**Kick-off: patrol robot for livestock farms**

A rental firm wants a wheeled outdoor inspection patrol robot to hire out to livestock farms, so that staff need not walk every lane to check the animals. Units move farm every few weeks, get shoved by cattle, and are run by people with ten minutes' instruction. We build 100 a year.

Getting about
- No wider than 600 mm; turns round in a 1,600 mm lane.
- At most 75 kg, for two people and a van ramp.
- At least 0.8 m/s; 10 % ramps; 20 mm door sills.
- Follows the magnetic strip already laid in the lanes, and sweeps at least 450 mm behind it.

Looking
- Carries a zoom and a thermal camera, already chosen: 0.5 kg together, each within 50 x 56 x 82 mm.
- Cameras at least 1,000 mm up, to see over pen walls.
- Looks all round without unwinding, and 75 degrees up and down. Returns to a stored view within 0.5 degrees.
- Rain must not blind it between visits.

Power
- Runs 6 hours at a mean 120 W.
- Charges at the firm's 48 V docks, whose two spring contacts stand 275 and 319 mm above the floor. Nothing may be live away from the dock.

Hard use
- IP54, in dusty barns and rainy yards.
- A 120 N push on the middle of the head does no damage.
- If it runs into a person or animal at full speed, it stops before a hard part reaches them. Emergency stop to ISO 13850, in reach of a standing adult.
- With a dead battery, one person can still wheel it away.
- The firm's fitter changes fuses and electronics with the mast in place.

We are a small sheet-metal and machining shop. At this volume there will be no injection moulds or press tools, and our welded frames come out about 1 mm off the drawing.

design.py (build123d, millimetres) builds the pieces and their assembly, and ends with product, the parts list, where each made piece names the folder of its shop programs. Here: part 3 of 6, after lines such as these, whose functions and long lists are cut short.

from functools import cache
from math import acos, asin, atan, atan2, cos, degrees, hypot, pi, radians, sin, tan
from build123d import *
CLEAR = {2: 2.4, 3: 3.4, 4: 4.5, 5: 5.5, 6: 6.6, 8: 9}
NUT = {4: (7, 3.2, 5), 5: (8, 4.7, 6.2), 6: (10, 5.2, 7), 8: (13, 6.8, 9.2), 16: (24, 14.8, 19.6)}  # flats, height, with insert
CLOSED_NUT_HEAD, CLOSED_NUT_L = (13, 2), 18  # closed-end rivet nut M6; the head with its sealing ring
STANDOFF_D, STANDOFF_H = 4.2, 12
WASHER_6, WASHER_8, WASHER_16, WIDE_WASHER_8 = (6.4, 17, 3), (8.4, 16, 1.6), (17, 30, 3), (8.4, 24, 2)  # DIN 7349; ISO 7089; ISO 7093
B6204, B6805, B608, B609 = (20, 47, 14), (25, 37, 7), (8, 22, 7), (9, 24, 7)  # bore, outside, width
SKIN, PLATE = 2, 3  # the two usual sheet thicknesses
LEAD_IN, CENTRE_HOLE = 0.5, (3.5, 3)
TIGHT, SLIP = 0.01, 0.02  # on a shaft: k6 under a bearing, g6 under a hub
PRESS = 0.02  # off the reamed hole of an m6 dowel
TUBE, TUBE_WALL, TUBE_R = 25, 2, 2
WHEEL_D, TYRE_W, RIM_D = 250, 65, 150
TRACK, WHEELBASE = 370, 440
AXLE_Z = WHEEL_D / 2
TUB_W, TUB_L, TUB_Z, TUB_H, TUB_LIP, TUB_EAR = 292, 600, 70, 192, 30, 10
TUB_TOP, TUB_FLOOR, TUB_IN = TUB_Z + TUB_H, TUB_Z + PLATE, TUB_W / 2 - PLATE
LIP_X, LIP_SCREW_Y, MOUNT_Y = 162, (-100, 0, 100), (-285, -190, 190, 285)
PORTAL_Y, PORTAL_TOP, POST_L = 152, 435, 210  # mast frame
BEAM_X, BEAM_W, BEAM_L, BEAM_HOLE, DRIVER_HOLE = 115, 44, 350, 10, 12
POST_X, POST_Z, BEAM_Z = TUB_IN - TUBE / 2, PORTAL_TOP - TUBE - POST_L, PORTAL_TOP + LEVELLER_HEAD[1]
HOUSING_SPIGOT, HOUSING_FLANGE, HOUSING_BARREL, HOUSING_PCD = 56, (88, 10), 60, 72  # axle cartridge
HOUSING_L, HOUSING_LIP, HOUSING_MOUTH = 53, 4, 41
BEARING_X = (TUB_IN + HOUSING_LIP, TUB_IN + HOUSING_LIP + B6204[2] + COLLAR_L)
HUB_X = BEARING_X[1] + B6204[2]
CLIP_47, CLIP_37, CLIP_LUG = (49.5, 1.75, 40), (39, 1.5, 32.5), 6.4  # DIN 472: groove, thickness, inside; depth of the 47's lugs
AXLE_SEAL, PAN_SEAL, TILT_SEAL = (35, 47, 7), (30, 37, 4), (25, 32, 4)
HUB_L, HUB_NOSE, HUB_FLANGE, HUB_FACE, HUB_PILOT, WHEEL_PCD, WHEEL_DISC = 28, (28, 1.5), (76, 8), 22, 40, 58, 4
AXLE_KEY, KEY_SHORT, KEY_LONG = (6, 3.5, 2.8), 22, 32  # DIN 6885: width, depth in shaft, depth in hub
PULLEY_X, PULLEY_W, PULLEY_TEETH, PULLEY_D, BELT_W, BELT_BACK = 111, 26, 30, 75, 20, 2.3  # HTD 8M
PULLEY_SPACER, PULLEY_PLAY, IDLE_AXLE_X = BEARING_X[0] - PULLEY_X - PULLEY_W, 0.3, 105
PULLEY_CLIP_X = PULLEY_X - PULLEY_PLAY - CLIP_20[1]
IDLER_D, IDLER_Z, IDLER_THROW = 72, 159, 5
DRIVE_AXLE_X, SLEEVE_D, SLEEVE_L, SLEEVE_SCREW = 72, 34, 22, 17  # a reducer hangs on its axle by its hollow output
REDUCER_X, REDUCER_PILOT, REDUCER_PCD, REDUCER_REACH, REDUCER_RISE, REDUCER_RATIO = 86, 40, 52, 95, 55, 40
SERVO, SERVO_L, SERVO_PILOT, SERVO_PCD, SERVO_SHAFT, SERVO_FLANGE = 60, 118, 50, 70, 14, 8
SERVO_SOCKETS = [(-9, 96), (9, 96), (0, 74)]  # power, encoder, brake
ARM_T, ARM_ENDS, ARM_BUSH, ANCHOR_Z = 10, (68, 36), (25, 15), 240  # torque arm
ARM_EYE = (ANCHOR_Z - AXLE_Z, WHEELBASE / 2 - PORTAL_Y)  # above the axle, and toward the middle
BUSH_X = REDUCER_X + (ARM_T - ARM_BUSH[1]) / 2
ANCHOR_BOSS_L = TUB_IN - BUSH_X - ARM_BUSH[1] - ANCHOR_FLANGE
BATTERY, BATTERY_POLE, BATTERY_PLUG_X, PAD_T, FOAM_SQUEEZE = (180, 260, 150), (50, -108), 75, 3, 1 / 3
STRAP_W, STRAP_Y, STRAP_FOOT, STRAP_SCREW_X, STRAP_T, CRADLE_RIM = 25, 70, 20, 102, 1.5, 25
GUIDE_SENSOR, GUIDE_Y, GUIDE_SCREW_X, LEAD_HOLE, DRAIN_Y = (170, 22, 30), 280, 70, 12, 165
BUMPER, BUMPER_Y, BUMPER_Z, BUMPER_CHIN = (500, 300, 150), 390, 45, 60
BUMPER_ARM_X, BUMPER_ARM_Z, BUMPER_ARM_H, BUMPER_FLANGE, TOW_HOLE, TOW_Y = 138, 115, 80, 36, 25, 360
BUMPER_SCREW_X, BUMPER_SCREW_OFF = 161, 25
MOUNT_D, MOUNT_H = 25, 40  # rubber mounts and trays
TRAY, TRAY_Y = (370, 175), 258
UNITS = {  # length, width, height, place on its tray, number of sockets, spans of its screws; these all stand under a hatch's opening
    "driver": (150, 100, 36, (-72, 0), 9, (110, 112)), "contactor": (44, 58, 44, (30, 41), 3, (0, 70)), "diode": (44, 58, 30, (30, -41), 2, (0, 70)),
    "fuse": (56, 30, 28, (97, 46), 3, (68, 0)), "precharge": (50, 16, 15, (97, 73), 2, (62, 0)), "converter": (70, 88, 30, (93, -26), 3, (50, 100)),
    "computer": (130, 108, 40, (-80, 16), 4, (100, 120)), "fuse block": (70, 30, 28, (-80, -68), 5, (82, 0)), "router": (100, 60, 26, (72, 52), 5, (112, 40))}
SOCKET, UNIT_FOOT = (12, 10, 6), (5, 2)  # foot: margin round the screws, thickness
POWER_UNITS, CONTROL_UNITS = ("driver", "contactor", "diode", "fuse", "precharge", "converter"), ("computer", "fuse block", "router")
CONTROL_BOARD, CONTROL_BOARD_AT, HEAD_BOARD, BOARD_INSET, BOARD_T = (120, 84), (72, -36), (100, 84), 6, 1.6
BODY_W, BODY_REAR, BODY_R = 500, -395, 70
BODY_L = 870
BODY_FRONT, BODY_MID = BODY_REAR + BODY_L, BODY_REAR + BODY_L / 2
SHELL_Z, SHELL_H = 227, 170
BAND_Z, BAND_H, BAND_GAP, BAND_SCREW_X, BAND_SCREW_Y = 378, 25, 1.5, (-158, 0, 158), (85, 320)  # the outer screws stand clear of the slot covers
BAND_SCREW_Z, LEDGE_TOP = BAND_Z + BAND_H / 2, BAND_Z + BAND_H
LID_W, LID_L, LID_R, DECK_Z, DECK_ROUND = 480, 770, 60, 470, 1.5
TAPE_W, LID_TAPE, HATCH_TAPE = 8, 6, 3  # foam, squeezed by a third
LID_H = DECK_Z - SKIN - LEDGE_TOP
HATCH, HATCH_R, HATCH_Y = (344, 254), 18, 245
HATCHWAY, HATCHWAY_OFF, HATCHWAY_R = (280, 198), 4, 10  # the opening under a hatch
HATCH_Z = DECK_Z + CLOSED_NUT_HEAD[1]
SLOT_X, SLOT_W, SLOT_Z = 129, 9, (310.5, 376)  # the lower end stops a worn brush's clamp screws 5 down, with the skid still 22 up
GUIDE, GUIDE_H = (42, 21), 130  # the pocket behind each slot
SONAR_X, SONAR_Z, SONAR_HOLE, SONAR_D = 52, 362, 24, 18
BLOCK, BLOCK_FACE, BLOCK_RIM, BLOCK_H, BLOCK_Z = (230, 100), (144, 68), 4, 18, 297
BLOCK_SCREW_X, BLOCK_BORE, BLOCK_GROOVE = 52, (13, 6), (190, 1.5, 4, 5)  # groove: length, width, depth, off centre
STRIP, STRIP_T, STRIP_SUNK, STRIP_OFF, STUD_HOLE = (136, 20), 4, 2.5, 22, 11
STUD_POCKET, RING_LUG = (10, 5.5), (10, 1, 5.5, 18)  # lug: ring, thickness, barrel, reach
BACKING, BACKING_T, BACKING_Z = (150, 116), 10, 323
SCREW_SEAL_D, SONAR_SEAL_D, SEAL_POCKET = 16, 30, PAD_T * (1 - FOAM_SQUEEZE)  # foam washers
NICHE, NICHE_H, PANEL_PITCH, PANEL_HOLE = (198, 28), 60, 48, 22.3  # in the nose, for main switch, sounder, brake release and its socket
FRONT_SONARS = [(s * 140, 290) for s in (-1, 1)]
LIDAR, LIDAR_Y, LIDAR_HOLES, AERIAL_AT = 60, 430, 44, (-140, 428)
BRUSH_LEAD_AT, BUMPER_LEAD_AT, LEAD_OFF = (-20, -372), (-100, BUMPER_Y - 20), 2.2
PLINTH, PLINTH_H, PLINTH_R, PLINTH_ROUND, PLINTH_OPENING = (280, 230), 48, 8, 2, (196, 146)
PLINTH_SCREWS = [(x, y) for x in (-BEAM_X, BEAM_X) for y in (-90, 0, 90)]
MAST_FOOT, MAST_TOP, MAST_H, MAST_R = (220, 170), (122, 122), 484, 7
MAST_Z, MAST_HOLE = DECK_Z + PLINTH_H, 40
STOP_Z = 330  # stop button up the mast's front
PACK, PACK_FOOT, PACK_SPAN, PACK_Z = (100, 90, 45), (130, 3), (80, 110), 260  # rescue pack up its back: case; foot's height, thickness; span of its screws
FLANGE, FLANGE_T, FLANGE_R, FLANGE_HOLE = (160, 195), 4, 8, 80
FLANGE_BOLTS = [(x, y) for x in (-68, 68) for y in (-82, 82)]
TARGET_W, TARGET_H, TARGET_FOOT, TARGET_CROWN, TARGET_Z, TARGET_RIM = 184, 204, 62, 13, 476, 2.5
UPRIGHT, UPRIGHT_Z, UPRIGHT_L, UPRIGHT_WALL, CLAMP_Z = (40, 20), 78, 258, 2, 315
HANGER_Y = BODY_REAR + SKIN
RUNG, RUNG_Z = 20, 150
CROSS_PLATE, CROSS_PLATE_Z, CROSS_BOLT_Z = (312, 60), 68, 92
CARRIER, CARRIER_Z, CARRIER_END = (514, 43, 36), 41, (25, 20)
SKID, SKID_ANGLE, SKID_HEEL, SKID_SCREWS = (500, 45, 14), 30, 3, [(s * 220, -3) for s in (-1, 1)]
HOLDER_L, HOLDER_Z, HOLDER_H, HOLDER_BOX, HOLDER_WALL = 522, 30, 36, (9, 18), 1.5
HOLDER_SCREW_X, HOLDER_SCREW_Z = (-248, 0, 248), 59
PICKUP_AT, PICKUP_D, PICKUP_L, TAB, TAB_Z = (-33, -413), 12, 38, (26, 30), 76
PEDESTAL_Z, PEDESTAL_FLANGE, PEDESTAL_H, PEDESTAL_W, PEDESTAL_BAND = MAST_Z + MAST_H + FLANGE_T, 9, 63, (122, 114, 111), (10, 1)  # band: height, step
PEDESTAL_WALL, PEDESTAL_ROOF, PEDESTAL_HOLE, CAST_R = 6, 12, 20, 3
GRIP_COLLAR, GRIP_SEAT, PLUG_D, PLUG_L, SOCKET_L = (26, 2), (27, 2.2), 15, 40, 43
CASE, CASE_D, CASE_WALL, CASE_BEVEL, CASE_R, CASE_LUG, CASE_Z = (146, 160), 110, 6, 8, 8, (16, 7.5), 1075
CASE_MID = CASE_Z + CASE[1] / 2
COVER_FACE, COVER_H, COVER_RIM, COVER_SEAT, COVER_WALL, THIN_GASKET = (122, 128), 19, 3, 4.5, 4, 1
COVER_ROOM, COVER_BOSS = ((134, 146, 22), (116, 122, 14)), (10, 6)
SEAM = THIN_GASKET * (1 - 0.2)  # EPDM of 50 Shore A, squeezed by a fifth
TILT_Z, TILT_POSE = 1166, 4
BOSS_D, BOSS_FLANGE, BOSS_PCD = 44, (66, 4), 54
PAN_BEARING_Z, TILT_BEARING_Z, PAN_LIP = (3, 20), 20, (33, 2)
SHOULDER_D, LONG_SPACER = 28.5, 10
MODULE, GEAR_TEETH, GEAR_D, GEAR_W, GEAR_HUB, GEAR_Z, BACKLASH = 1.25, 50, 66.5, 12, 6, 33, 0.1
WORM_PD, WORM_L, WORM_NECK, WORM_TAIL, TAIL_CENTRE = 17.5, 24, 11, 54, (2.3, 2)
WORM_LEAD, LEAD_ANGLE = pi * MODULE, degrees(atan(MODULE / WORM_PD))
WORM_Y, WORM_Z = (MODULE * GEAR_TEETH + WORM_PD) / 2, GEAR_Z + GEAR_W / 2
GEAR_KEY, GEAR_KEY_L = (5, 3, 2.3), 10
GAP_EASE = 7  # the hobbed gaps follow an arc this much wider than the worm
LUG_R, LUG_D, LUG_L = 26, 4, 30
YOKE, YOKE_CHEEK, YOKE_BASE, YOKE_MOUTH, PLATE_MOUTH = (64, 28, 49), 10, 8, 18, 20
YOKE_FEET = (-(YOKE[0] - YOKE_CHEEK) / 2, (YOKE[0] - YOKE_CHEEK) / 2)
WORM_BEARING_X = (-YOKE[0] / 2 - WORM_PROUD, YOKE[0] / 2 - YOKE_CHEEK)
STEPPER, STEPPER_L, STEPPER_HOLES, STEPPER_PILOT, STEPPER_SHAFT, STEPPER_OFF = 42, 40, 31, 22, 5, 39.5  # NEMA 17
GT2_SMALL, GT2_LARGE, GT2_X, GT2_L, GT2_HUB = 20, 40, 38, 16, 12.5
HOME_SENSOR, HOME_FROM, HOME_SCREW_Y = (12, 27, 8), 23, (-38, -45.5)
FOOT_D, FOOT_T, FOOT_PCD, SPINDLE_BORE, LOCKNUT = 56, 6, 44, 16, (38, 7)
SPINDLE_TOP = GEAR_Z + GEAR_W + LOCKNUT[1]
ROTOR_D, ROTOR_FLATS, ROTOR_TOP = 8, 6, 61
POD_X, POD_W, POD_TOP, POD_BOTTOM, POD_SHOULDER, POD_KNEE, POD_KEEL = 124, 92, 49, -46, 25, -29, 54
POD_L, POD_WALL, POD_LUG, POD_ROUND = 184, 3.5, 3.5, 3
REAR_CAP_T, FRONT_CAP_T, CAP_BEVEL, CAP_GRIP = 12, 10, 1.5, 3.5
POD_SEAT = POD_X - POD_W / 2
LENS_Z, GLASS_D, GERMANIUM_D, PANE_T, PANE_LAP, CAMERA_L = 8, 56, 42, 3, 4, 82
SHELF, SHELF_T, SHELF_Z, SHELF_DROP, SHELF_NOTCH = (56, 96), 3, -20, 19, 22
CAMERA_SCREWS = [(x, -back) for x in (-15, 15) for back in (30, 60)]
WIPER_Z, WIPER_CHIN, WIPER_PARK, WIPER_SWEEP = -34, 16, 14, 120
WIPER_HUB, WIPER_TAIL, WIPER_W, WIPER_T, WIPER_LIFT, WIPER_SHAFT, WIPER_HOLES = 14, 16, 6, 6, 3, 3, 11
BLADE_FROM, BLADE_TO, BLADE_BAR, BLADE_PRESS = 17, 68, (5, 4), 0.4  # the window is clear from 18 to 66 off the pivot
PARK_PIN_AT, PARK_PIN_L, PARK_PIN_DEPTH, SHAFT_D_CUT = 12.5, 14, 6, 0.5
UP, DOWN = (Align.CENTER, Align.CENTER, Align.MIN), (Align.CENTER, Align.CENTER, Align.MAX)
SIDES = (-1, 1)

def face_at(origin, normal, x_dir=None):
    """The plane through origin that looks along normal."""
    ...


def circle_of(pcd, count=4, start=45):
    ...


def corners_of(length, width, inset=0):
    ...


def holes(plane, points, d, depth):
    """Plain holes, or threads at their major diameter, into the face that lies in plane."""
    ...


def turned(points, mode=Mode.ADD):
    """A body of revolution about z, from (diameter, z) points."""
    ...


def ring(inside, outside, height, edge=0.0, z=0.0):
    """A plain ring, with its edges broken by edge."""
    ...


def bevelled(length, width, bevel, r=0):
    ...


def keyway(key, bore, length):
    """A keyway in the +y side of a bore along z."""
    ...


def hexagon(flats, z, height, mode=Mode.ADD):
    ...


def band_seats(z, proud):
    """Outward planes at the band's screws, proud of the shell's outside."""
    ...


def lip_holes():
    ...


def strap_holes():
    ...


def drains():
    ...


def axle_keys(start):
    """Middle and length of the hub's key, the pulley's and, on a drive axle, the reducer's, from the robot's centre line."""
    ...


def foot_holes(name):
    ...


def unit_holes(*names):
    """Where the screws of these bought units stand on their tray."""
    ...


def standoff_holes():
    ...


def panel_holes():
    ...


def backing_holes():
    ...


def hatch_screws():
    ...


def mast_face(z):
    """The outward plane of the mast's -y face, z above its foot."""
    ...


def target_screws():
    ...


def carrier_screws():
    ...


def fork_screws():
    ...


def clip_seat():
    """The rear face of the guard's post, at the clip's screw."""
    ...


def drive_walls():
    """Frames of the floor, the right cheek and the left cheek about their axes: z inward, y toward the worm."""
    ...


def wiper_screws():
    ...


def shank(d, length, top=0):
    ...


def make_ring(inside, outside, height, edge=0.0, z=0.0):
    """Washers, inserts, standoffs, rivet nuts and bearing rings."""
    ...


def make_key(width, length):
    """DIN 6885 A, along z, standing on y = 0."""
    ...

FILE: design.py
def make_blanking_plug():
    with BuildPart() as plug:
        turned([(2.5, -PLATE - 2), (4, -PLATE - 2), (CLEAR[4] + 0.6, -PLATE), (CLEAR[4] - 0.1, -PLATE), (CLEAR[4] - 0.1, 0), (8, 0), (7, 1), (0, 1), (0, 0), (2.5, 0)])
    return plug.part


def make_spindle_nut():
    with BuildPart() as nut:
        turned([(B6805[0], 0), (LOCKNUT[0] - 6, 0), (LOCKNUT[0], 2), (LOCKNUT[0], LOCKNUT[1]), (B6805[0], LOCKNUT[1])])
        with PolarLocations(LOCKNUT[0] / 2, 4):
            Box(4, 5, 2 * LOCKNUT[1], mode=Mode.SUBTRACT)
    return nut.part


# ================================================================ bought units: running gear
def make_tyre():
    r, half = WHEEL_D / 2, TYRE_W / 2
    with BuildPart() as tyre:
        with BuildSketch(Plane.XZ):
            with BuildLine():
                Polyline((RIM_D / 2 + 6, -half + 5), (RIM_D / 2, -half + 7), (RIM_D / 2, half - 7), (RIM_D / 2 + 6, half - 5))
                for s in SIDES:
                    ThreePointArc((RIM_D / 2 + 6, s * (half - 5)), (r - 24, s * half), (r - 7, s * (half - 6)))
                ThreePointArc((r - 7, 6 - half), (r, 0), (r - 7, half - 6))
            make_face()
        revolve(axis=Axis.Z)
        for s in SIDES:
            turned([(WHEEL_D - 9, 7 * s), (WHEEL_D, 7 * s), (WHEEL_D, 9.5 * s), (WHEEL_D - 9, 9.5 * s)], Mode.SUBTRACT)
            with Locations((0, 0, s * (half - 11))), PolarLocations(r, 30, start_angle=3 * s):
                Box(17, 3.5, 24, rotation=(25 * s, 0, 0), mode=Mode.SUBTRACT)
    return tyre.part


def make_rim():
    half, disc = TYRE_W / 2 - 7, HUB_X + HUB_FACE - TRACK / 2
    with BuildPart() as rim:
        turned([(RIM_D - 5, -half), (RIM_D, -half), (RIM_D, half), (RIM_D - 5, half), (RIM_D - 5, disc + WHEEL_DISC),
                (HUB_PILOT, disc + WHEEL_DISC), (HUB_PILOT, disc), (RIM_D - 5, disc)])
        face = Plane.XY.offset(disc + WHEEL_DISC)
        holes(face, circle_of(WHEEL_PCD), CLEAR[8], WHEEL_DISC)
        holes(face, circle_of(112, 8, 0), 22, WHEEL_DISC)
    return rim.part


def make_wheel_pulley():
    flange = (PULLEY_W - BELT_W) / 2 - 1
    with BuildPart() as pulley:
        with BuildSketch():
            Circle(PULLEY_D / 2)
            with PolarLocations(PULLEY_D / 2 - 0.8, PULLEY_TEETH):
                Circle(2.6, mode=Mode.SUBTRACT)
            Circle(B6204[0] / 2, mode=Mode.SUBTRACT)
        extrude(amount=PULLEY_W)
        for z in (0, PULLEY_W - flange):
            ring(PULLEY_D - 10, PULLEY_D + 7, flange, z=z)
        keyway(AXLE_KEY, B6204[0], PULLEY_W)
        holes(face_at((PULLEY_D / 2, 0, PULLEY_W / 2), (1, 0, 0)), [(0, 0)], 6, PULLEY_D / 2)
    return pulley.part


def wheel_belt_loop(out):
    """The belt's line round both pulleys and under the idler, out from its toothed side."""
    a, b, reach, rise = PULLEY_D / 2 + out, IDLER_D / 2 + BELT_BACK - out, WHEELBASE / 2, IDLER_Z - AXLE_Z
    slope = asin((a + b) / hypot(reach, rise)) - atan2(rise, reach)
    with BuildSketch() as loop:
        with BuildLine():
            Line((-reach, -a), (reach, -a))
            for s in SIDES:
                leaves = (s * (reach - a * sin(slope)), a * cos(slope))
                ThreePointArc((s * reach, -a), (s * (reach + a), 0), leaves)
                Line(leaves, (s * b * sin(slope), rise - b * cos(slope)))
            ThreePointArc((-b * sin(slope), rise - b * cos(slope)), (0, rise - b), (b * sin(slope), rise - b * cos(slope)))
        make_face()
    return loop.sketch


def make_wheel_belt():  # without its teeth
    with BuildPart() as belt:
        extrude(wheel_belt_loop(BELT_BACK), BELT_W / 2, both=True)
        extrude(wheel_belt_loop(0), BELT_W / 2, both=True, mode=Mode.SUBTRACT)
    return belt.part


def make_idler_stud():
    """z = 0 is the tub's inside. A spanner on the hexagon swings the roller about the thread, and tightens the belt."""
    end = PULLEY_X - TUB_IN
    with BuildPart() as stud:
        turned([(0, end), (26, end), (26, end + 2), (20, end + 2), (20, end + PULLEY_W - 2), (30, end + PULLEY_W - 2), (30, 0), (0, 0)])
        hexagon(19, end, -6)
        with Locations((IDLER_THROW, 0)):
            Cylinder(4, 15, align=UP)
    return stud.part


def make_idler_roller():
    return make_ring(20.06, IDLER_D, PULLEY_W - 4.2, 0.5, PULLEY_X - TUB_IN + 2.1)


def make_reducer_case():
    """Right-angle planetary; z = 0 is the output face, and the motor stands on +x."""
    with BuildPart() as case:
        Cylinder(SERVO / 2, REDUCER_REACH - SERVO / 2, align=DOWN)
        Cylinder(REDUCER_PILOT / 2, 3, align=UP)
        with BuildSketch(face_at((-SERVO / 2, 0, -REDUCER_REACH), (1, 0, 0))):
            RectangleRounded(SERVO, SERVO, 4)
        extrude(amount=SERVO / 2 + REDUCER_RISE)
        holes(Plane.XY.offset(3), [(0, 0)], SERVO_SHAFT + 0.1, REDUCER_REACH + 15.1)
        holes(Plane.XY.offset(3), [(0, 0)], SLEEVE_D + 0.1, SLEEVE_L + 3.1)
        holes(Plane.XY, circle_of(REDUCER_PCD), 5, 12)
        top = face_at((REDUCER_RISE, 0, -REDUCER_REACH), (1, 0, 0))
        holes(top, [(0, 0)], SERVO_PILOT, 3.5)
        holes(top, [(0, 0)], 20, 5)
        holes(top.offset(-4.9), [(0, 0)], 22.1, REDUCER_RISE - 12.3)
        holes(top.offset(8 - REDUCER_RISE), [(0, 0)], 12, 8)
        holes(top, circle_of(SERVO_PCD), 5, 10)
    return case.part


def make_reducer_output():
    bore, floor, c = B6204[0], DRIVE_AXLE_X - REDUCER_X, LEAD_IN
    with BuildPart() as sleeve:
        turned([(0, -REDUCER_REACH - 12), (SERVO_SHAFT, -REDUCER_REACH - 12), (SERVO_SHAFT, -SLEEVE_L), (SLEEVE_D, -SLEEVE_L), (SLEEVE_D, SLEEVE_L),
                (bore + 2 * c, SLEEVE_L), (bore, SLEEVE_L - c), (bore, floor), (0, floor)])
        with Locations((0, 0, (SLEEVE_L + floor) / 2)):
            keyway(AXLE_KEY, bore, (SLEEVE_L - floor) / 2)
        holes(face_at((SLEEVE_D / 2, 0, SLEEVE_SCREW), (1, 0, 0)), [(0, 0)], 6, SLEEVE_D / 2)
    return sleeve.part


def make_reducer_input():
    with BuildPart() as sleeve:
        turned([(0, 7.5 - REDUCER_RISE), (22, 7.5 - REDUCER_RISE), (22, -5), (SERVO_SHAFT, -5), (SERVO_SHAFT, -31), (0, -31)])
        keyway(GEAR_KEY, SERVO_SHAFT, 31)
    return sleeve.part


def make_servo_case():
    """Motor, brake and encoder; z = 0 is its flange's face, and their three sockets are on +y."""
    with BuildPart() as case:
        with BuildSketch():
            RectangleRounded(SERVO, SERVO, 3)
        extrude(amount=SERVO_L)
        Cylinder(SERVO_PILOT / 2, 3, align=DOWN)
        with Locations(*[(x, y, SERVO_FLANGE) for x, y in corners_of(SERVO, SERVO)]):
            Box(22, 22, SERVO_L, align=UP, mode=Mode.SUBTRACT)
        holes(Plane.XY.offset(SERVO_FLANGE), circle_of(SERVO_PCD), CLEAR[5], SERVO_FLANGE)
        holes(face_at((0, 0, -3), (0, 0, -1)), [(0, 0)], SERVO_SHAFT + 0.1, 13)
        with Locations((0, 0, 10)):
            Cylinder(15.3, 60, align=UP, mode=Mode.SUBTRACT)
        with Locations(*[(x, SERVO / 2, z) for x, z in SERVO_SOCKETS]):
            Box(14, 16, 14)
    return case.part


def make_servo_rotor():
    with BuildPart() as rotor:
        turned([(0, -30), (SERVO_SHAFT - 1, -30), (SERVO_SHAFT, -29.5), (SERVO_SHAFT, 10.1), (30, 10.1), (30, 69.9), (0, 69.9)])
        add(make_key(GEAR_KEY[0], 20).moved(Pos(0, SERVO_SHAFT / 2 - GEAR_KEY[1], -17)))
    return rotor.part


# ================================================================ bought units: supply and sensors
def make_battery():
    with BuildPart() as pack:
        Box(*BATTERY, align=UP)
        fillet(pack.edges().filter_by(Axis.Z, reverse=True).filter_by(Axis.Y) + pack.edges().filter_by(Axis.Z), 3)
        with Locations(*[(s * BATTERY_POLE[0], BATTERY_POLE[1], BATTERY[2]) for s in SIDES]):
            Cylinder(8, 10, align=UP)
        with Locations((BATTERY_PLUG_X, BATTERY_POLE[1], BATTERY[2])):
            Box(*SOCKET, align=UP)
    return pack.part


def make_battery_pad():
    with BuildPart() as pad:
        Box(BATTERY[0] - 20, STRAP_W, PAD_T, align=DOWN)
    return pad.part


def foam_tape(width, length, r, height):
    """A closed frame of tape, by its outer sizes."""
    with BuildPart() as tape:
        with BuildSketch():
            RectangleRounded(width, length, r)
            RectangleRounded(width - 2 * TAPE_W, length - 2 * TAPE_W, r - TAPE_W, mode=Mode.SUBTRACT)
        extrude(amount=height)
    return tape.part


def make_lid_gasket():
    """In the corner of ledge and rim band; the shell's rim sinks 2 into it."""
    return foam_tape(BODY_W + 2 * BAND_GAP, BODY_L + 2 * BAND_GAP, BODY_R + BAND_GAP, -LID_TAPE)


def make_hatch_gasket():
    """On the deck, between a hatch's opening and its screws."""
    land = TAPE_W + 1.5
    return foam_tape(HATCHWAY[0] + 2 * land, HATCHWAY[1] + 2 * land, HATCHWAY_R + land, HATCH_TAPE)


def make_rubber_mount():
    with BuildPart() as mount:
        turned([*shank(6, 10), (MOUNT_D, 0), (MOUNT_D, 2), (MOUNT_D - 4, MOUNT_H / 2), (MOUNT_D, MOUNT_H - 2), (MOUNT_D, MOUNT_H), (6, MOUNT_H), (6, MOUNT_H - 11), (0, MOUNT_H - 11)])
    return mount.part


def sockets(name):
    """The row of sockets on a unit's top, along its longer side."""
    length, width, _, _, count, _ = UNITS[name]
    row = [((k + 0.5) / count - 0.5) * max(length, width) for k in range(count)]
    return [(u, max(0, width / 2 - 15)) if length > width else (0, u) for u in row]


def make_unit(name, fins=0):
    """A cased unit on a foot plate, with sockets on top and, if it runs warm, fins."""
    (length, width, height, _, _, spans), (margin, foot) = UNITS[name], UNIT_FOOT
    with BuildPart() as unit:
        with BuildSketch():
            RectangleRounded(length, width, 3)
        extrude(amount=height)
        with BuildSketch():
            RectangleRounded(max(length, spans[0] + 2 * margin), max(width, spans[1] + 2 * margin), 3)
        extrude(amount=foot)
        if fins:
            with Locations((0, -14, height)), GridLocations(length / (fins + 1), 0, fins, 1):
                Box(length / (fins + 1) - 3, width - 24, 8, align=DOWN, mode=Mode.SUBTRACT)
        with Locations(*[(x, y, height) for x, y in sockets(name)]):
            Box(*SOCKET, align=UP)
        holes(Plane.XY.offset(foot), foot_holes(name), 5, foot)
    return unit.part


def make_guide_sensor():
    with BuildPart() as bar:
        Box(*GUIDE_SENSOR, align=DOWN)
        fillet(bar.edges().filter_by(Axis.X).group_by(Axis.Z)[0], GUIDE_SENSOR[1] / 3)
        holes(Plane.XY, [(s * GUIDE_SCREW_X, 0) for s in SIDES], 4, 8)
    return bar.part


def bumper_screws():
    return [(s * BUMPER_SCREW_X, BUMPER_ARM_Z + e * BUMPER_SCREW_OFF) for s in SIDES for e in SIDES]


def make_safety_edge():
    """A foam bumper on a rail, which lies on y = 0. It senses all round its corners, and its underside rises to clear a ramp."""
    width, depth, height = BUMPER
    with BuildPart() as bumper:
        with BuildSketch(Plane.XY.offset(BUMPER_Z)) as plan:
            Rectangle(width, depth, align=(Align.CENTER, Align.MIN))
            fillet(plan.vertices().group_by(Axis.Y)[-1], BODY_R)
        extrude(amount=height)
        fillet(bumper.faces().sort_by(Axis.Z)[-1].edges().filter_by(lambda e: e.center().Y > 1), 12)
        split(bisect_by=face_at((0, 0, BUMPER_Z), (0, -BUMPER_CHIN, depth)))
        holes(Plane.XZ, bumper_screws(), 6, 12)
    return bumper.part


def make_barrel_sensor(d, length):
    with BuildPart() as sensor:
        turned([*shank(d, length - 4), (d - 4, 0), (d - 4, 4), (0, 4)])
    return sensor.part


def make_scanner():
    with BuildPart() as scanner:
        with BuildSketch():
            RectangleRounded(LIDAR, LIDAR, 8)
        extrude(amount=18)
        turned([(0, 18), (LIDAR - 4, 18), (LIDAR - 8, 39), (LIDAR - 12, 41), (0, 41)])
        holes(face_at((0, 0, 0), (0, 0, -1)), corners_of(LIDAR_HOLES, LIDAR_HOLES), 3, 6)
    return scanner.part


def make_aerial():
    with BuildPart() as puck:
        turned([*shank(12, 12), (50, 0), (50, 6), (44, 13), (30, 16), (0, 16)])
    return puck.part


def make_stop_button():
    with BuildPart() as button:
        turned([*shank(22, 36), (30, 0), (30, 8), (20, 10), (20, 16), (40, 16), (40, 23), (32, 29), (0, 31)])
    return button.part


def make_sounder():
    with BuildPart() as sounder:
        turned([*shank(22, 30), (30, 0), (30, 6), (27, 9), (0, 9)])
        holes(Plane.XY.offset(9), circle_of(12, 6), 3, 2)
    return sounder.part


def make_brake_release():
    with BuildPart() as switch:
        turned([*shank(22, 36), (30, 0), (30, 6), (22, 9), (0, 9)])
        with Locations((0, 0, 9)):
            Box(2, 9, 6, align=DOWN, mode=Mode.SUBTRACT)
    return switch.part


def make_rescue_socket():
    """With its screw cap on."""
    with BuildPart() as socket:
        turned([*shank(22, 20), (30, 0), (30, 3), (26, 3), (26, 14), (23, 16), (0, 16)])
    return socket.part


def make_rescue_pack():
    """A latched case on a foot; z = 0 is the foot's back. The lead is coiled inside."""
    with BuildPart() as pack:
        with BuildSketch():
            RectangleRounded(PACK[0], PACK_FOOT[0], 5)
        extrude(amount=PACK_FOOT[1])
        with BuildSketch():
            RectangleRounded(PACK[0], PACK[1], 5)
        extrude(amount=PACK[2])
        holes(Plane.XY.offset(PACK_FOOT[1]), corners_of(*PACK_SPAN), 7, PACK_FOOT[1])
    return pack.part


def make_main_switch():
    with BuildPart() as switch:
        turned([*shank(22, 40), (34, 0), (34, 6), (26, 10), (0, 10)])
        with BuildSketch(Plane.XY.offset(10)):
            SlotOverall(32, 8)
        extrude(amount=14)
    return switch.part


# ================================================================ bought units: head
def tooth_gap():
    """The gap on +y: an involute section, swept round the worm at the lead angle."""
    pitch_r = MODULE * GEAR_TEETH / 2
    base_r, radii = pitch_r * cos(radians(20)), (pitch_r - 1.25 * MODULE, pitch_r, GEAR_D / 2 + 0.5)
    involute = lambda r: tan(acos(base_r / r)) - acos(base_r / r)
    half = lambda r: (pi * MODULE / 2 + BACKLASH) / (2 * pitch_r) - involute(pitch_r) + involute(r)
    flanks = [[(s * r * sin(half(r)), r * cos(half(r))) for r in radii] for s in SIDES]
    with BuildPart() as gap:
        with BuildSketch():
            with BuildLine():
                for flank in flanks:
                    ThreePointArc(*flank)
                for k in (0, -1):
                    Line(flanks[0][k], flanks[1][k])
            make_face()
        revolve(axis=Axis((0, WORM_Y + GAP_EASE, 0), (1, 0, 0)))
    return Pos(0, 0, GEAR_W / 2) * Rot(0, -LEAD_ANGLE, 0) * gap.part


def make_worm_wheel():
    """Throated and right-handed; the lug that trips the home switch, and meets the tilt stops, stands in the hole on -y."""
    bore, c, gap = B6805[0], LEAD_IN, tooth_gap()
    with BuildPart() as wheel:
        turned([(bore + 2 * c, -GEAR_HUB), (SHOULDER_D, -GEAR_HUB), (SHOULDER_D, 0), (GEAR_D, 0), (GEAR_D, GEAR_W), (bore + 2 * c, GEAR_W), (bore, GEAR_W - c), (bore, c - GEAR_HUB)])
        with Locations((0, 0, GEAR_W / 2)):
            Torus(WORM_Y, WORM_PD / 2 - MODULE, mode=Mode.SUBTRACT)
        with PolarLocations(0, GEAR_TEETH):
            add(gap, mode=Mode.SUBTRACT)
        keyway(GEAR_KEY, bore, GEAR_W)
        holes(Plane.XY.offset(GEAR_W), [(0, -LUG_R)], LUG_D - PRESS, GEAR_W)
    return wheel.part


def make_stepper_case():
    with BuildPart() as case:
        extrude(bevelled(STEPPER, STEPPER, 4), -STEPPER_L)
        Cylinder(STEPPER_PILOT / 2, 2, align=UP)
        holes(Plane.XY, corners_of(STEPPER_HOLES, STEPPER_HOLES), 3, 4.5)
        holes(Plane.XY.offset(2), [(0, 0)], STEPPER_SHAFT + 0.06, 8)
        holes(Plane.XY.offset(-6), [(0, 0)], 26.2, STEPPER_L - 12)
    return case.part


def shaft_flat(d, z, turn=0):
    """The flat for a set screw, on the +x side of a motor's shaft from z to its end."""
    with Locations(Rot(0, 0, turn)), Locations((d / 2 - SHAFT_D_CUT, 0, z)):
        Box(d, d, 10 * d, align=(Align.MIN, Align.CENTER, Align.MIN), mode=Mode.SUBTRACT)


def make_stepper_rotor():
    end = GT2_X + GT2_L - YOKE[0] / 2
    with BuildPart() as rotor:
        turned([(0, 6.1 - STEPPER_L), (26, 6.1 - STEPPER_L), (26, -6.1), (STEPPER_SHAFT, -6.1), (STEPPER_SHAFT, end - 0.4), (STEPPER_SHAFT - 0.8, end), (0, end)])
        shaft_flat(STEPPER_SHAFT, end - 15)
    return rotor.part


def gt2_d(teeth):
    return 2 * teeth / pi - 0.51


def make_gt2_pulley(teeth, bore):
    with BuildPart() as pulley:
        with BuildSketch():
            Circle(gt2_d(teeth) / 2)
            with PolarLocations(gt2_d(teeth) / 2 - 0.2, teeth):
                Circle(0.56, mode=Mode.SUBTRACT)
        extrude(amount=9)
        for z in (0, 8):
            ring(bore, gt2_d(teeth) + 3.6, 1, z=z)
        ring(bore, bore + 10, GT2_L - 9, z=9)
        holes(Plane.XY.offset(GT2_L), [(0, 0)], bore, GT2_L)
        holes(face_at((bore / 2 + 5, 0, GT2_HUB), (1, 0, 0)), [(0, 0)], 3, bore / 2 + 5)
    return pulley.part


def gt2_loop(out):
    large, small = gt2_d(GT2_LARGE) / 2 + out, gt2_d(GT2_SMALL) / 2 + out
    slope = asin((large - small) / STEPPER_OFF)
    low, high = [[(s * r * cos(slope), y + r * sin(slope)) for s in SIDES] for r, y in ((large, 0), (small, STEPPER_OFF))]
    with BuildSketch() as loop:
        with BuildLine():
            ThreePointArc(low[0], (0, -large), low[1])
            ThreePointArc(high[0], (0, STEPPER_OFF + small), high[1])
            for a, b in zip(low, high):
                Line(a, b)
        make_face()
    return loop.sketch


def make_gt2_belt():  # without its teeth
    with BuildPart() as belt:
        extrude(Pos(0, 0, 1.5) * gt2_loop(0.8), 6)
        extrude(Pos(0, 0, 1.5) * gt2_loop(0), 6, mode=Mode.SUBTRACT)
    return belt.part


def make_home_sensor():
    with BuildPart() as sensor:
        with Locations((0, -HOME_FROM)):
            Box(*HOME_SENSOR, align=(Align.CENTER, Align.MAX, Align.MIN))
        holes(face_at((0, 0, 0), (0, 0, -1), (-1, 0, 0)), [(0, y) for y in HOME_SCREW_Y], 3, 6)
    return sensor.part

def make_slip_ring_stator():
    with BuildPart() as stator:
        turned([(0, -32), (SPINDLE_BORE - 0.1, -32), (SPINDLE_BORE - 0.1, 0), (20, 0), (20, 1.5), (ROTOR_D + 0.06, 1.5), (ROTOR_D + 0.06, -2),
                (11.1, -2), (11.1, -28), (0, -28)])
    return stator.part


def make_slip_ring_rotor():
    top = ROTOR_TOP - SPINDLE_TOP
    with BuildPart() as rotor:
        turned([(0, -27.9), (11, -27.9), (11, -2.1), (ROTOR_D, -2.1), (ROTOR_D, top), (0, top)])
        with Locations(*[(s * (ROTOR_FLATS + ROTOR_D) / 2, 0, 2) for s in SIDES]):
            Box(ROTOR_D, ROTOR_D, top, align=UP, mode=Mode.SUBTRACT)
    return rotor.part


def make_camera(width, lens):
    """In its front cap's frame, standing on the shelf."""
    height = 2 * (LENS_Z - SHELF_Z)
    with BuildPart() as camera:
        with Locations((0, LENS_Z, -20)):
            Box(width, height, CAMERA_L - 20, align=DOWN)
        chamfer(camera.edges().filter_by(Axis.Z).group_by(Axis.Y)[-1], 8)
        with Locations((0, LENS_Z, -2)):
            Cylinder(lens / 2, 18, align=DOWN)
        holes(Plane.XY.offset(-2), [(0, LENS_Z)], lens - 8, 2)
        holes(face_at((0, SHELF_Z, 0), (0, -1, 0)), CAMERA_SCREWS, 3, 6)
    return camera.part


def make_pane(d):
    with BuildPart() as pane:
        Cylinder(d / 2, PANE_T, align=DOWN)
    return pane.part


def make_wiper_motor():
    with BuildPart() as case:
        turned([(0, -50), (13, -50), (13, -42), (16, -42), (16, 0), (WIPER_SHAFT + 0.06, 0), (WIPER_SHAFT + 0.06, -2), (6.1, -2), (6.1, -8), (0, -8)])
        holes(Plane.XY, [(x, 0) for x, _ in wiper_screws()], 2, 4)
    return case.part


def make_wiper_shaft():
    d, end = WIPER_SHAFT - SLIP, FRONT_CAP_T + WIPER_LIFT + WIPER_T
    with BuildPart() as shaft:
        turned([(0, -7.9), (6, -7.9), (6, -2.1), (d, -2.1), (d, end - 0.3), (d - 0.6, end), (0, end)])
        shaft_flat(WIPER_SHAFT, FRONT_CAP_T + WIPER_LIFT, 90)
    return shaft.part


def make_wiper_blade():
    """Its lip is longer than the gap, and lies over on the window."""
    half = [(1.5, 0), (1.5, -0.8), (0.35, -1.2), (0.2, -WIPER_LIFT - BLADE_PRESS)]
    with BuildPart() as blade:
        with BuildSketch(Plane.YZ.offset(BLADE_FROM)):
            Polygon(*[(-y, z) for y, z in half], *half[::-1], align=None)
        extrude(amount=BLADE_TO - BLADE_FROM)
    return blade.part


# ================================================================ where each copy stands
def at(origin, z_dir=(0, 0, 1), x_dir=None):
    return face_at(origin, z_dir, x_dir).location


def spread(frames, points, z=0.0, flip=False):
    """Places at these points of each frame, at height z; flip turns them to look down the frame's z."""
    return [frame * at((x, y, z), (0, 0, -1 if flip else 1)) for frame in frames for x, y in points]


def raised(frames, *heights):
    return [frame * Pos(0, 0, z) for frame in frames for z in heights]


HERE, MIDDLE, HALF_TURN = [Location()], [(0, 0)], Rot(0, 0, 180)
# Left rear and right front are driven; left front and right rear follow by belt. z runs outward, x up.
AXLES = [at((0, e * WHEELBASE / 2, AXLE_Z), (s, 0, 0), (0, 0, 1)) for s, e in ((-1, -1), (1, 1), (-1, 1), (1, -1))]
DRIVES, IDLES = AXLES[:2], AXLES[2:]
MOTORS = [f * at((REDUCER_RISE, 0, REDUCER_X - REDUCER_REACH), (1, 0, 0), (0, 0, -1)) for f in DRIVES]
ANCHORS = [f * at((*ARM_EYE, TUB_IN), (0, 0, -1)) for f in DRIVES]
IDLERS = [at((s * TUB_IN, 0, IDLER_Z), (s, 0, 0)) for s in SIDES]
KEY_Y, GEAR_KEY_Y = B6204[0] / 2 - AXLE_KEY[1], B6805[0] / 2 - GEAR_KEY[1]
FLOOR_TOP = TUB_TOP + SKIN
TRAY_Z = FLOOR_TOP + MOUNT_H
TRAYS = [Pos(0, e * TRAY_Y, TRAY_Z) for e in SIDES]
UNIT_AT = {name: TRAYS[name in CONTROL_UNITS] * Pos(*UNITS[name][3], PLATE) for name in UNITS}
ENDS = [Pos(0, BODY_REAR, 0), Pos(0, BODY_FRONT, 0) * HALF_TURN]
REAR_WALL, FRONT_WALL = at((0, BODY_REAR, 0), (0, -1, 0)), at((0, BODY_FRONT, 0), (0, 1, 0), (-1, 0, 0))
BLOCK_AT = REAR_WALL * Pos(0, BLOCK_Z)
PANEL = spread([FRONT_WALL * Pos(0, FLOOR_TOP)], panel_holes(), -SKIN - NICHE[1])
STUDS = [(0, BLOCK_Z + s * STRIP_OFF) for s in SIDES]
LUG_AT = -SKIN - BACKING_T - NUT[5][1]
STRIP_FACE = BLOCK_H - STRIP_SUNK + STRIP_T
HATCHES = [turn * Pos(0, -HATCH_Y, DECK_Z) for turn in (Location(), HALF_TURN)]
PLINTH_MID = DECK_Z + (PLINTH_H - PLATE) / 2
PLINTH_WALL = at((0, -PLINTH[1] / 2, 0), (0, -1, 0))
STOP_AT = Pos(0, 0, MAST_Z) * HALF_TURN * mast_face(STOP_Z).location
PACK_AT = Pos(0, 0, MAST_Z) * mast_face(PACK_Z).location
HANGER = at((0, HANGER_Y, 0), (0, -1, 0))
CARRIER_AT = Pos(0, HANGER_Y + CARRIER[1] / 2, CARRIER_Z)
PICKUP = Pos(*PICKUP_AT, TAB_Z)
GRIP = Pos(0, 0, PEDESTAL_Z + PEDESTAL_H - FOOT_T - GRIP_SEAT[1])

# The floor and the right cheek each carry one worm drive.
PAN, CHEEK, LEFT_CHEEK = [Pos(0, 0, CASE_Z) * wall.location for wall in drive_walls()]
WALLS, CHEEKS = [PAN, CHEEK], [CHEEK, LEFT_CHEEK]
GEARS = [PAN, CHEEK * Rot(0, 0, TILT_POSE)]
YOKES = [f * Pos(0, WORM_Y, WORM_Z) for f in WALLS]
WORMS = [f * at((0, 0, 0), (1, 0, 0)) for f in YOKES]
PLATES = [f * at((WORM_BEARING_X[0], 0, 0), (-1, 0, 0), (0, -1, 0)) for f in YOKES]
STEPPERS = [f * Pos(0, STEPPER_OFF) for f in PLATES]
GT2_OUT = GT2_X + WORM_BEARING_X[0]
CLIP_SEAT = PAN * clip_seat().location
COVERS = [at((0, e * CASE_D / 2, CASE_MID), (0, e, 0), (-e, 0, 0)) for e in SIDES]
BOARD_DEPTH = SEAM + COVER_H - COVER_WALL - COVER_BOSS[1]
TILTED = Pos(0, 0, TILT_Z) * Rot(-TILT_POSE, 0, 0)
SHAFT = TILTED * at((0, 0, 0), (1, 0, 0))
POD_HUBS = [TILTED * at((s * (POD_SEAT + POD_WALL), 0, 0), (s, 0, 0), (0, 0, -s)) for s in SIDES]
POD_REARS, POD_FRONTS = [[TILTED * at((s * POD_X, e * (POD_L / 2 + SEAM), 0), (0, e, 0), (-e, 0, 0)) for s in SIDES] for e in SIDES]
THERMAL, ZOOM = POD_FRONTS
WIPERS = [f * Pos(0, WIPER_Z) for f in POD_FRONTS]
# Both park outward, clear of the centre housing
WIPER_ARMS = [f * Pos(0, 0, FRONT_CAP_T + WIPER_LIFT) * Rot(0, 0, turn) for f, turn in zip(WIPERS, (WIPER_PARK, 180 - WIPER_PARK))]


def radial(frames, r, z):
    """Set screws on the +x side of each frame, their tops r from its axis."""
    return [frame * at((r, 0, z), (1, 0, 0)) for frame in frames]


AT = {
    # chassis
    "Tub": [Pos(0, 0, TUB_Z)],
    "Tub end": [at((0, e * TUB_L / 2, TUB_Z), (0, e, 0), (-e, 0, 0)) for e in SIDES],
    "Bumper arm": [at((0, 0, BUMPER_ARM_Z), (0, 0, s), (s, 0, 0)) for s in SIDES],
    "Safety edge": [Pos(0, BUMPER_Y, 0)],
    "Edge screw, thread lock": [at((x, BUMPER_Y - PLATE, z), (0, -1, 0)) for x, z in bumper_screws()],
    "Drain valve": spread(HERE, drains(), TUB_FLOOR),
    "Frame post": [Pos(-s * POST_X, s * PORTAL_Y, POST_Z) for s in SIDES],
    "Anchor post": [Pos(s * POST_X, s * PORTAL_Y, POST_Z) for s in SIDES],
    "Cross member": [at((-TUB_IN, e * PORTAL_Y, PORTAL_TOP - TUBE / 2), (1, 0, 0)) for e in SIDES],
    "Beam leveller": spread(HERE, corners_of(2 * BEAM_X, 2 * PORTAL_Y), PORTAL_TOP),
    "Tub clinch nut": spread(HERE, lip_holes(), TUB_TOP - PLATE, flip=True) + spread(HERE, strap_holes(), TUB_Z, flip=True),
    "Bearing housing": raised(AXLES, TUB_IN),
    "Housing screw, thread lock": spread(AXLES, circle_of(HOUSING_PCD), TUB_IN, flip=True),
    "Axle bearing": raised(AXLES, *BEARING_X),
    "Axle circlip": raised(AXLES, HUB_X),
    "Axle seal": raised(AXLES, TUB_IN + HOUSING_L - AXLE_SEAL[2]),
    "Drive axle": DRIVES,
    "Idle axle": IDLES,
    "Long key": spread(DRIVES, [(0, KEY_Y)], axle_keys(DRIVE_AXLE_X)[-1][0]),
    "Axle key": [place for middle, _ in axle_keys(IDLE_AXLE_X) for place in spread(AXLES, [(0, KEY_Y)], middle)],
    "Wheel hub": raised(AXLES, HUB_X),
    "Axle washer": raised(AXLES, HUB_X + HUB_L),
    "Axle nut": raised(AXLES, HUB_X + HUB_L + WASHER_16[2]),
    "Wheel": raised(AXLES, TRACK / 2),
    "Wheel bolt, thread lock": spread(AXLES, circle_of(WHEEL_PCD), HUB_X + HUB_FACE + WHEEL_DISC),
    "Pulley spacer": raised(AXLES, PULLEY_X + PULLEY_W),
    "Wheel pulley": raised(AXLES, PULLEY_X),
    "Pulley circlip": raised(AXLES, PULLEY_CLIP_X),
    "Pulley set screw, thread lock": radial(AXLES, B6204[0] / 2 + 10, PULLEY_X + PULLEY_W / 2),
    "Wheel belt": [at((s * (PULLEY_X + PULLEY_W / 2), 0, AXLE_Z), (1, 0, 0)) for s in SIDES],
    "Idler": IDLERS,
    "Idler nut": spread(IDLERS, [(IDLER_THROW, 0)], PLATE),
    "Reducer": raised(DRIVES, REDUCER_X),
    "Reducer set screw, thread lock": radial(DRIVES, B6204[0] / 2 + 10, REDUCER_X + SLEEVE_SCREW),
    "Torque arm": raised(DRIVES, REDUCER_X),
    "Reducer screw, thread lock": spread(DRIVES, circle_of(REDUCER_PCD), REDUCER_X + ARM_T),
    "Anchor boss": ANCHORS,
    "Anchor sleeve": raised(ANCHORS, ANCHOR_BOSS_L),
    "Torque bush": spread(DRIVES, [ARM_EYE], BUSH_X),
    "Anchor washer": raised(ANCHORS, TUB_IN - BUSH_X),
    "Anchor screw, thread lock": raised(ANCHORS, TUB_IN - BUSH_X + WIDE_WASHER_8[2]),
    "Wheel motor": MOTORS,
    "Motor screw, thread lock": spread(MOTORS, circle_of(SERVO_PCD), SERVO_FLANGE),
    "Battery cradle": [Pos(0, 0, TUB_FLOOR)],
    "Battery": [Pos(0, 0, TUB_FLOOR + STRAP_T)],
    "Battery strap": spread(HERE, [(0, e * STRAP_Y) for e in SIDES], TUB_FLOOR + STRAP_T),
    "Battery pad": spread(HERE, [(0, e * STRAP_Y) for e in SIDES], TUB_FLOOR + STRAP_T + BATTERY[2] + PAD_T * (1 - FOAM_SQUEEZE)),
    "Strap screw, thread lock": spread(HERE, strap_holes(), TUB_FLOOR + 2 * STRAP_T),
    "Guide sensor": [Pos(0, GUIDE_Y, TUB_Z)],
    "Guide screw": spread(HERE, [(s * GUIDE_SCREW_X, GUIDE_Y) for s in SIDES], TUB_FLOOR),
    # electronics
    "Rubber mount": spread(HERE, [(s * LIP_X, y) for y in MOUNT_Y for s in SIDES], FLOOR_TOP),
    "Tray screw": spread(HERE, [(s * LIP_X, y) for y in MOUNT_Y for s in SIDES], TRAY_Z + PLATE),
    "Power tray": TRAYS[:1],
    "Control tray": TRAYS[1:],
    "Servo driver": [UNIT_AT["driver"]],
    "Contactor": [UNIT_AT["contactor"]],
    "Charge diode": [UNIT_AT["diode"]],
    "Precharge resistor": [UNIT_AT["precharge"]],
    "Fuse block": [UNIT_AT["fuse block"]],
    "Fuse holder": [UNIT_AT["fuse"]],
    "Converter": [UNIT_AT["converter"]],
    "Computer": [UNIT_AT["computer"]],
    "Router": [UNIT_AT["router"]],
    "Power tray clinch nut": spread(TRAYS[:1], unit_holes(*POWER_UNITS), flip=True),
    "Control tray clinch nut": spread(TRAYS[1:], unit_holes(*CONTROL_UNITS), flip=True),
    "Power unit screw, thread lock": spread(TRAYS[:1], unit_holes(*POWER_UNITS), PLATE + UNIT_FOOT[1]),
    "Control unit screw, thread lock": spread(TRAYS[1:], unit_holes(*CONTROL_UNITS), PLATE + UNIT_FOOT[1]),
    "Standoff": spread(TRAYS[1:], standoff_holes()),
    "Control board": spread(TRAYS[1:], [CONTROL_BOARD_AT], STANDOFF_H),
    "Control board screw": spread(TRAYS[1:], standoff_holes(), STANDOFF_H + BOARD_T),
    # lower shell
    "Shell rear": raised(ENDS[:1], SHELL_Z),
    "Shell front": raised(ENDS[1:], SHELL_Z),
    "Shell floor": [Pos(0, 0, TUB_TOP)],
    "Slot cover": [Pos(s * SLOT_X, HANGER_Y, FLOOR_TOP) for s in SIDES],
    "Slot roof": [Pos(s * SLOT_X, HANGER_Y, FLOOR_TOP + GUIDE_H) for s in SIDES],
    "Switch niche": [ENDS[1] * Pos(0, SKIN, FLOOR_TOP)],
    "Niche roof": [ENDS[1] * Pos(0, SKIN, FLOOR_TOP + NICHE_H)],
    "Lead grommet": spread(HERE, [BRUSH_LEAD_AT, BUMPER_LEAD_AT], FLOOR_TOP),
    "Floor screw, thread lock": spread(HERE, [(s * LIP_X, y) for s in SIDES for y in LIP_SCREW_Y], FLOOR_TOP),
    "Band clip nut": [end * face_at(seat.origin, tuple(seat.z_dir), tuple(Vector(0, 0, 1).cross(seat.z_dir))).location for end in ENDS for seat in band_seats(BAND_SCREW_Z, 0)],
    "Charging block": [BLOCK_AT],
    "Strip insert": spread([BLOCK_AT], corners_of(2 * BLOCK_SCREW_X, 2 * STRIP_OFF), BLOCK_H - STRIP_SUNK),
    "Contact strip": spread([BLOCK_AT], [(0, s * STRIP_OFF) for s in SIDES], BLOCK_H - STRIP_SUNK),
    "Strip screw": spread([BLOCK_AT], corners_of(2 * BLOCK_SCREW_X, 2 * STRIP_OFF), STRIP_FACE),
    "Contact stud": spread([BLOCK_AT], [(0, s * STRIP_OFF) for s in SIDES], STRIP_FACE),
    "Block screw": spread([BLOCK_AT], [(s * BLOCK_SCREW_X, 0) for s in SIDES], BLOCK_H - BLOCK_BORE[1]),
    "Backing plate": [REAR_WALL * Pos(0, BACKING_Z, -SKIN - BACKING_T)],
    "Screw seal": spread([REAR_WALL], backing_holes(), -SKIN - SEAL_POCKET),
    "Range finder seal": spread([REAR_WALL], [(s * SONAR_X, SONAR_Z) for s in SIDES], -SKIN - SEAL_POCKET),
    "Stud nut": spread([REAR_WALL], STUDS, STRIP_FACE - STRIP_T, flip=True) + spread([REAR_WALL], STUDS, -SKIN - BACKING_T, flip=True),
    "Ring terminal": spread([REAR_WALL], STUDS, LUG_AT, flip=True),
    "Block nut": spread([REAR_WALL], backing_holes()[:2], -SKIN - BACKING_T, flip=True) + spread([REAR_WALL], STUDS, LUG_AT - RING_LUG[1], flip=True),
    "Range finder": spread([REAR_WALL], [(s * SONAR_X, SONAR_Z) for s in SIDES], -34, flip=True) + spread([FRONT_WALL], FRONT_SONARS, -24, flip=True),
    "Range finder nut": spread([REAR_WALL], [(s * SONAR_X, SONAR_Z) for s in SIDES], -SKIN - BACKING_T, flip=True)
                        + spread([FRONT_WALL], FRONT_SONARS, -SKIN, flip=True) + spread([FRONT_WALL], FRONT_SONARS),
    "Main switch": PANEL[:1],
    "Sounder": PANEL[1:2],
    "Brake release": PANEL[2:3],
    "Rescue socket": PANEL[3:],
    "Panel nut": spread(PANEL, MIDDLE, -SKIN, flip=True) + spread([STOP_AT], MIDDLE, -PLATE, flip=True),
    # lid and mast
    "Rim band": raised(ENDS, BAND_Z),
    "Band screw": [end * seat.location for end in ENDS for seat in band_seats(BAND_SCREW_Z, PLATE + BAND_GAP)],
    "Ledge": [Pos(0, 0, LEDGE_TOP - SKIN)],
    "Lid gasket": [Pos(0, BODY_MID, LEDGE_TOP - SKIN)],
    "Mast grommet": [Pos(0, 0, DECK_Z)],
    "Lid wall": [Pos(0, -LID_L / 2, LEDGE_TOP)],
    "Lid front": [at((0, LID_L / 2, LEDGE_TOP + LID_H / 2), (0, -1, 0))],
    "Deck": [Pos(0, 0, DECK_Z - SKIN)],
    "Mast beam": [Pos(s * BEAM_X, 0, BEAM_Z) for s in SIDES],
    "Beam washer": spread(HERE, corners_of(2 * BEAM_X, 2 * PORTAL_Y), BEAM_Z + PLATE),
    "Beam screw, thread lock": spread(HERE, corners_of(2 * BEAM_X, 2 * PORTAL_Y), BEAM_Z + PLATE + WASHER_6[2]),
    "Deck rivet nut": spread(HERE, hatch_screws(), DECK_Z),
    "Hatch gasket": spread(HATCHES, [(0, HATCHWAY_OFF)]),
    "Hatch tongue": spread(HATCHES, [(0, HATCHWAY_OFF + HATCHWAY[1] / 2)], HATCH_Z - DECK_Z),
    "Hatch": raised(HATCHES, HATCH_Z - DECK_Z),
    "Hatch screw": spread(HERE, hatch_screws(), HATCH_Z + SKIN),
    "Laser scanner": [Pos(0, LIDAR_Y, LEDGE_TOP)],
    "Scanner screw": spread([Pos(0, LIDAR_Y)], corners_of(LIDAR_HOLES, LIDAR_HOLES), LEDGE_TOP - SKIN, flip=True),
    "Aerial": [Pos(*AERIAL_AT, LEDGE_TOP)],
    "Aerial nut": spread(HERE, [AERIAL_AT], LEDGE_TOP - SKIN, flip=True),
    "Plinth wall": [at((s * PLINTH[0] / 2, 0, PLINTH_MID), (0, 0, -s), (0, -1, 0)) for s in SIDES],
    "Plinth base": [Pos(0, 0, DECK_Z)],
    "Plinth top": [Pos(0, 0, MAST_Z - PLATE)],
    "Plinth clinch nut": spread(HERE, PLINTH_SCREWS, DECK_Z + PLATE),
    "Plinth screw, thread lock": spread(HERE, PLINTH_SCREWS, DECK_Z - SKIN, flip=True),
    "Mast rear": [Pos(0, 0, MAST_Z)],
    "Mast front": [Pos(0, 0, MAST_Z) * HALF_TURN],
    "Mast flange": [Pos(0, 0, MAST_Z + MAST_H)],
    "Stop button": [STOP_AT],
    "Mast rivet nut": spread([PACK_AT], corners_of(*PACK_SPAN)),
    "Rescue pack": raised([PACK_AT], CLOSED_NUT_HEAD[1]),
    "Pack screw, thread lock": spread([PACK_AT], corners_of(*PACK_SPAN), CLOSED_NUT_HEAD[1] + PACK_FOOT[1]),
    "Slotted plate": [PLINTH_WALL * Pos(0, TARGET_Z)],
    "Plate insert": spread([PLINTH_WALL], target_screws(), flip=True),
    "Plate screw": spread([PLINTH_WALL], target_screws(), -PLATE, flip=True),
    "Blanking plug": spread([PLINTH_WALL], target_screws(), -PLINTH[1], flip=True),
    # brush
    "Upright": [Pos(s * SLOT_X, HANGER_Y + UPRIGHT[1] / 2, UPRIGHT_Z) for s in SIDES],
    "Rung": [at((UPRIGHT[0] / 2 - SLOT_X, HANGER_Y + RUNG / 2, RUNG_Z), (1, 0, 0))],
    "Hanger rivet nut": spread([HANGER], [(s * SLOT_X, z) for s in SIDES for z in (CLAMP_Z, CROSS_BOLT_Z)]),
    "Clamp washer": spread([HANGER], [(s * SLOT_X, CLAMP_Z) for s in SIDES], SKIN),
    "Clamp screw": spread([HANGER], [(s * SLOT_X, CLAMP_Z) for s in SIDES], SKIN + WASHER_8[2]),
    "Cross plate": [HANGER * Pos(0, CROSS_PLATE_Z)],
    "Cross bolt, thread lock": spread([HANGER], [(s * SLOT_X, CROSS_BOLT_Z) for s in SIDES], PLATE),
    "Brush carrier": [CARRIER_AT],
    "Carrier end": spread([CARRIER_AT], [(s * (CARRIER[0] - CARRIER_END[0]) / 2, 0) for s in SIDES], CARRIER[2], flip=True),
    "Carrier clinch nut": spread([HANGER], [(x, HOLDER_SCREW_Z) for x in carrier_screws()], -SKIN, flip=True),
    "Skid": [CARRIER_AT],
    "Skid screw": spread([CARRIER_AT], SKID_SCREWS, -SKID[2], flip=True),
    "Skid nut": spread([CARRIER_AT], SKID_SCREWS, SKIN),
    "Brush stay": [at((0, HANGER_Y, HOLDER_SCREW_Z), (0, 0, s), (s, 0, 0)) for s in SIDES],
    "Brush holder": [Pos(0, HANGER_Y, HOLDER_Z)],
    "Carrier screw, thread lock": spread([HANGER], [(x, HOLDER_SCREW_Z) for x in carrier_screws()], SKIN),
    "Sensor tab": [Pos(PICKUP_AT[0], HANGER_Y - PLATE, TAB_Z)],
    "Marker sensor": raised([PICKUP], 13),
    "Sensor nut": raised([PICKUP], PLATE) + spread([PICKUP], MIDDLE, flip=True),
    # head
    "Pedestal": [Pos(0, 0, PEDESTAL_Z)],
    "Flange bolt": spread(HERE, FLANGE_BOLTS, PEDESTAL_Z + PEDESTAL_FLANGE),
    "Flange nut": spread(HERE, FLANGE_BOLTS, PEDESTAL_Z - FLANGE_T, flip=True),
    "Cable grip": [GRIP],
    "Head plug": raised([GRIP], GRIP_COLLAR[1]),
    "Mast socket": raised([GRIP], GRIP_COLLAR[1] - PLUG_L),
    "Pan spindle": [PAN],
    "Spindle screw, thread lock": spread(HERE, circle_of(FOOT_PCD), PEDESTAL_Z + PEDESTAL_H - PEDESTAL_ROOF, flip=True),
    "Spindle nut, thread lock": raised([PAN], GEAR_Z + GEAR_W),
    "Slip ring": raised([PAN], SPINDLE_TOP),
    "Rotor fork": raised([PAN], CASE_WALL + YOKE[2]),
    "Fork screw": spread([PAN], [(YOKE_FEET[1], WORM_Y + y) for y in fork_screws()], CASE_WALL + YOKE[2] + SKIN),
    "Centre housing": [PAN],
    "Pan hub": [PAN],
    "Pan seal": spread([PAN], MIDDLE, PAN_SEAL[2] - BOSS_FLANGE[1], flip=True),
    "Pan circlip": raised([PAN], PAN_BEARING_Z[0] - CLIP_37[1]),
